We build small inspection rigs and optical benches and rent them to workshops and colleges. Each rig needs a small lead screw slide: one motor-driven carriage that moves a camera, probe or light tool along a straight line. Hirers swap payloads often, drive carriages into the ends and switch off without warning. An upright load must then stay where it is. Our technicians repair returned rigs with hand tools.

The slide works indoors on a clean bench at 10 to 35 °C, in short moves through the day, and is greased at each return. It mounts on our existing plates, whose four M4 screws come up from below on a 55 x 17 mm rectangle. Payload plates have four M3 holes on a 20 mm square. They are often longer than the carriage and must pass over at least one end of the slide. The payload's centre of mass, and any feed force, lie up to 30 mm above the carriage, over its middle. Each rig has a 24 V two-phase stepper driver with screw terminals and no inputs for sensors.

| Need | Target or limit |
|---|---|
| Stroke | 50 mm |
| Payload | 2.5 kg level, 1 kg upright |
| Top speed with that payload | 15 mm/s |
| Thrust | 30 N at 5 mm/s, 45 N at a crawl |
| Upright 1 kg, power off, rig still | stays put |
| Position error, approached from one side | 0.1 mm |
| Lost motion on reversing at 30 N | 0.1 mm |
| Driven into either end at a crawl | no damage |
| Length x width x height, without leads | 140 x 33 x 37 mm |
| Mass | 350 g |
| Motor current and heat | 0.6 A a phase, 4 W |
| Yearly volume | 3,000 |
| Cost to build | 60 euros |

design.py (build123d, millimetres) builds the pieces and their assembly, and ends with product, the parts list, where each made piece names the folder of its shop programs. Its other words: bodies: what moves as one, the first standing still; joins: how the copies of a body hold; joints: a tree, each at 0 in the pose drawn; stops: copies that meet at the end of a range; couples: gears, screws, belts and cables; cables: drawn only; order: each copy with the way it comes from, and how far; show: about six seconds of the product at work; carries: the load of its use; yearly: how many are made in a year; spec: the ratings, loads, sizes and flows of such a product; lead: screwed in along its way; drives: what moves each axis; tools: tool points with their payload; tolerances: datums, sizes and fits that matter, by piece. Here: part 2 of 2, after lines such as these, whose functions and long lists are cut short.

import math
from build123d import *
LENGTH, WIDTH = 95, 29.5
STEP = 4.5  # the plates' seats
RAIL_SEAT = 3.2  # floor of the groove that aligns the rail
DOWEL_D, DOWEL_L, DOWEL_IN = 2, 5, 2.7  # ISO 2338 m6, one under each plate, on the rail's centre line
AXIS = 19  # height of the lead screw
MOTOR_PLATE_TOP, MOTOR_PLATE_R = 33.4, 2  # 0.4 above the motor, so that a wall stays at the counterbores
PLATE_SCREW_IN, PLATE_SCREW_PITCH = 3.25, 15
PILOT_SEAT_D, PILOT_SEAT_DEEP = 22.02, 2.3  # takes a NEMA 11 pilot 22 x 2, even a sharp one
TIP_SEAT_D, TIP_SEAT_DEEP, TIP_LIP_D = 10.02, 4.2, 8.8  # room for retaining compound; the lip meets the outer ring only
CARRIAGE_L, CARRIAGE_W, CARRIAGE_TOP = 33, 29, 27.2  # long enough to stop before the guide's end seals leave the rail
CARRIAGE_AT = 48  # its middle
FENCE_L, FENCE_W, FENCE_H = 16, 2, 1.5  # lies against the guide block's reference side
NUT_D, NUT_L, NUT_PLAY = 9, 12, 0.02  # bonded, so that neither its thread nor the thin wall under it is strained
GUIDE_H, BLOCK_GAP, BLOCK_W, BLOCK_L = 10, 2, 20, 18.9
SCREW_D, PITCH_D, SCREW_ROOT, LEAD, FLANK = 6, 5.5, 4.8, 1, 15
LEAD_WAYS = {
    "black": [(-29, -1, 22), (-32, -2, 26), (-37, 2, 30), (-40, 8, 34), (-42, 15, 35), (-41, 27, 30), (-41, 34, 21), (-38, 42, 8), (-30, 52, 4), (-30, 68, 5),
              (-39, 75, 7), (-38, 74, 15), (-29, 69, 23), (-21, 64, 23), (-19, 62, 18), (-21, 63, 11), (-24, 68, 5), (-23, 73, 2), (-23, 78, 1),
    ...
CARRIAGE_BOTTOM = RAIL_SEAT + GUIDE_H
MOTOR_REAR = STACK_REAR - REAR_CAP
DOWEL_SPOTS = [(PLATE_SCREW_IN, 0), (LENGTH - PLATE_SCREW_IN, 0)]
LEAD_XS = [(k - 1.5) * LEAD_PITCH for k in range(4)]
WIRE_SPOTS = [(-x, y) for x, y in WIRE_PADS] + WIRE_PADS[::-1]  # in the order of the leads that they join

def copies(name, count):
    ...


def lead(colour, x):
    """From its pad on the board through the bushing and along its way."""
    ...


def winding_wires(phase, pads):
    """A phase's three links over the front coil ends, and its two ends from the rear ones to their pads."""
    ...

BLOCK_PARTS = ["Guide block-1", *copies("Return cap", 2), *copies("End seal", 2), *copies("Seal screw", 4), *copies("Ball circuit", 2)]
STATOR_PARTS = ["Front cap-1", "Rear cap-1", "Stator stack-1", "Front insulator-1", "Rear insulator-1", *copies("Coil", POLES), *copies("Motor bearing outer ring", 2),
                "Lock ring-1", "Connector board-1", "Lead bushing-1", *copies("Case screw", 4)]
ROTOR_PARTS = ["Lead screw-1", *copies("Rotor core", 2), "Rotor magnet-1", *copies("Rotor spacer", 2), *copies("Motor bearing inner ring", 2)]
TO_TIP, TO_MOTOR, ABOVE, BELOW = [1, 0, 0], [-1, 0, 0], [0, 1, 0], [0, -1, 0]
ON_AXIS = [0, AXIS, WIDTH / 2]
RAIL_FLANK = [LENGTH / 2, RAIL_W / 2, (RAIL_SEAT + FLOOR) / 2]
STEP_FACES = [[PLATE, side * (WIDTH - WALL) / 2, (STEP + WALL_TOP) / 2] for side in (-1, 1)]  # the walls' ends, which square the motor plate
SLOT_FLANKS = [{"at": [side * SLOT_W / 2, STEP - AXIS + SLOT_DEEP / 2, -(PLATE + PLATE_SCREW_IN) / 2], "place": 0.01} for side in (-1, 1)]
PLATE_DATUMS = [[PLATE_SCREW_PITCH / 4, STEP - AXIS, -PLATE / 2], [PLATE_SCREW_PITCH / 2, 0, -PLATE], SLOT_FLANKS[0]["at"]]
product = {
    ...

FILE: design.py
    # Greased bronze on rolled flanks (friction 0.1) takes 0.45 N mm a newton, and the bearings 1.5: 15 N mm for 30 N and 22 for 45 N.
    # At 0.5 A the motor gives 17 N mm up to 450 rpm and 24 at a crawl; its 8.3 N mm at 900 rpm leave 15 N.
    # A reversal at 30 N loses 0.05: the nut's backlash, and 0.01 that the preloaded bearings spring.
    "drives": [{"joint": "travel", "by": ["Stator stack-1", "Rotor core-1"], "rated": 30, "peak": 45, "speed": 15, "brake": False}],
    "tools": [{"on": "Carriage-1", "at": [CARRIAGE_AT, CARRIAGE_TOP, WIDTH / 2], "payload_kg": 2.5}],
    # Supply: 24 V from the host machine's bipolar chopper driver, set to 0.5 A a phase, which keeps warm windings under 4 W; the 26 AWG leads bear 2 A, and end bare for its terminals.
    # Phase A: red and blue leads, the four coils on the diagonals. Phase B: black and green, the other four.
    # The slide has no brake, encoder, sensor or stop button: the screw locks itself, and the host cuts the driver's power.
    "cables": [*[lead(colour, x) for colour, x in zip(LEAD_WAYS, LEAD_XS)], *winding_wires("A", WIRE_SPOTS[1::2]), *winding_wires("B", WIRE_SPOTS[::2])],
    # All screws go in with medium thread lock: M3 at 0.7 N m, M2.5 at 0.35 N m. Lead screw and guide are greased.
    # Nothing is aligned by feel: while its screws are tightened, the rail is held to its flank, each plate to its step, the carriage's fence to the block.
    # The scatter of seats, registers, guide and motor leaves the nut within 0.06 of the screw's axis in 99 of 100; each slide is run through its stroke.
    "order": [
        {"put": ["Base-1"]},
        {"put": ["Dowel-1"], "from": ABOVE, "travel": 15},
        {"put": ["Guide rail-1"], "from": ABOVE, "travel": 15},
        {"put": copies("Rail screw", 4), "from": ABOVE, "travel": 15},
        {"put": BLOCK_PARTS, "from": TO_TIP, "travel": 65},  # from a keeper 5 high, which passes over the step to the rail's end and holds the balls in
        {"put": ["Dowel-2"], "from": ABOVE, "travel": 15},  # only now, as it stands in the keeper's way
        {"group": "drive", "steps": [
            {"put": [*STATOR_PARTS, *ROTOR_PARTS]},
            {"put": ["Motor plate-1"], "from": TO_TIP, "travel": 100},
            {"put": [*copies("Motor screw", 2), *copies("Lower motor screw", 2)], "from": TO_TIP, "travel": 12},
            {"group": "carriage", "steps": [{"put": ["Carriage-1"]}, {"put": ["Lead nut-1"], "from": TO_MOTOR, "travel": 16}]},
            {"put": ["@carriage"], "from": TO_TIP, "travel": 66, "lead": LEAD, "at": ON_AXIS}]},
        {"put": ["@drive"], "from": ABOVE, "travel": 20},
        {"put": ["Plate screw-1", "Plate screw-2"], "from": BELOW, "travel": 12},
        {"put": copies("Carriage screw", 4), "from": ABOVE, "travel": 20},
        {"group": "tip", "steps": [{"put": ["Bearing plate-1"]}, {"put": ["Tip bearing inner ring-1", "Tip bearing outer ring-1"], "from": TO_TIP, "travel": 8}]},
        {"put": ["@tip"], "from": TO_TIP, "travel": 12},
        {"put": ["Plate screw-3", "Plate screw-4"], "from": BELOW, "travel": 12},
    ],
    "show": [{"move": {"travel": 24.5}, "seconds": 1.7}, {"move": {"travel": -25.5}, "seconds": 3.4}, {"move": {"travel": 0}, "seconds": 1.8}],
    "carries": [{"on": ["Carriage-1"], "newtons": 25}],
    "tolerances": {
        "Base": {"general": "ISO 2768-mK", "datums": [[LENGTH / 2, 0, RAIL_SEAT], RAIL_FLANK, STEP_FACES[0]],
                 "features": [{"at": [LENGTH / 2, 0, RAIL_SEAT], "place": 0.02, "ra": 1.6}, *[{"at": face, "place": 0.02} for face in (RAIL_FLANK, *STEP_FACES)],
                              *[{"at": [x, PLATE_SCREW_PITCH / 4, STEP], "place": 0.02} for x, y in DOWEL_SPOTS],
                              *[{"at": [x, y, STEP - DOWEL_IN / 2], "d": DOWEL_D, "size": "H7", "position": 0.03} for x, y in DOWEL_SPOTS]]},
        "Motor plate": {"general": "ISO 2768-mK", "datums": PLATE_DATUMS,
                        "features": [{"at": [0, 0, -PILOT_SEAT_DEEP / 2], "d": PILOT_SEAT_D, "size": "JS7", "position": 0.03}, *SLOT_FLANKS,
                                     {"at": [(PILOT_SEAT_D + WIDTH) / 4, 0, 0], "place": 0.02}]},
        "Bearing plate": {"general": "ISO 2768-mK", "datums": PLATE_DATUMS,
                          "features": [{"at": [0, 0, -TIP_SEAT_DEEP / 2], "d": TIP_SEAT_D, "size": "JS7", "position": 0.04, "ra": 0.8}, *SLOT_FLANKS]},
        "Carriage": {"general": "ISO 2768-mK", "datums": [[0, 0, 0], [0, BLOCK_W / 2, -FENCE_H / 2]],
                     "features": [{"at": [(NUT_L - CARRIAGE_L) / 2, 0, AXIS - CARRIAGE_BOTTOM], "d": NUT_D, "size": "H7", "position": 0.03}]},
        "Lead nut": {"general": "ISO 2768-mK", "features": [{"at": [0, 0, NUT_L / 2], "d": NUT_D - NUT_PLAY, "size": "h7"}]},
    },
    "spec": {
        "size": [LENGTH - MOTOR_REAR, MOTOR_PLATE_TOP, WIDTH],
        "grams": 287,
        "mates": [["Base-1", "M4"], ["Carriage-1", "M3"]],
        "volts": 24, "watts": 4,
        "work": [{"drive": "travel", "by": "motor", "out": "travel", "travel": 50, "newtons": 9.8, "rated": 30}],  # it lifts 1 kg when upright
        "loads": [{"on": "Carriage-1", "newtons": 25, "way": BELOW}, {"on": "Carriage-1", "newtons": 9.8, "way": TO_MOTOR}],
    },
}
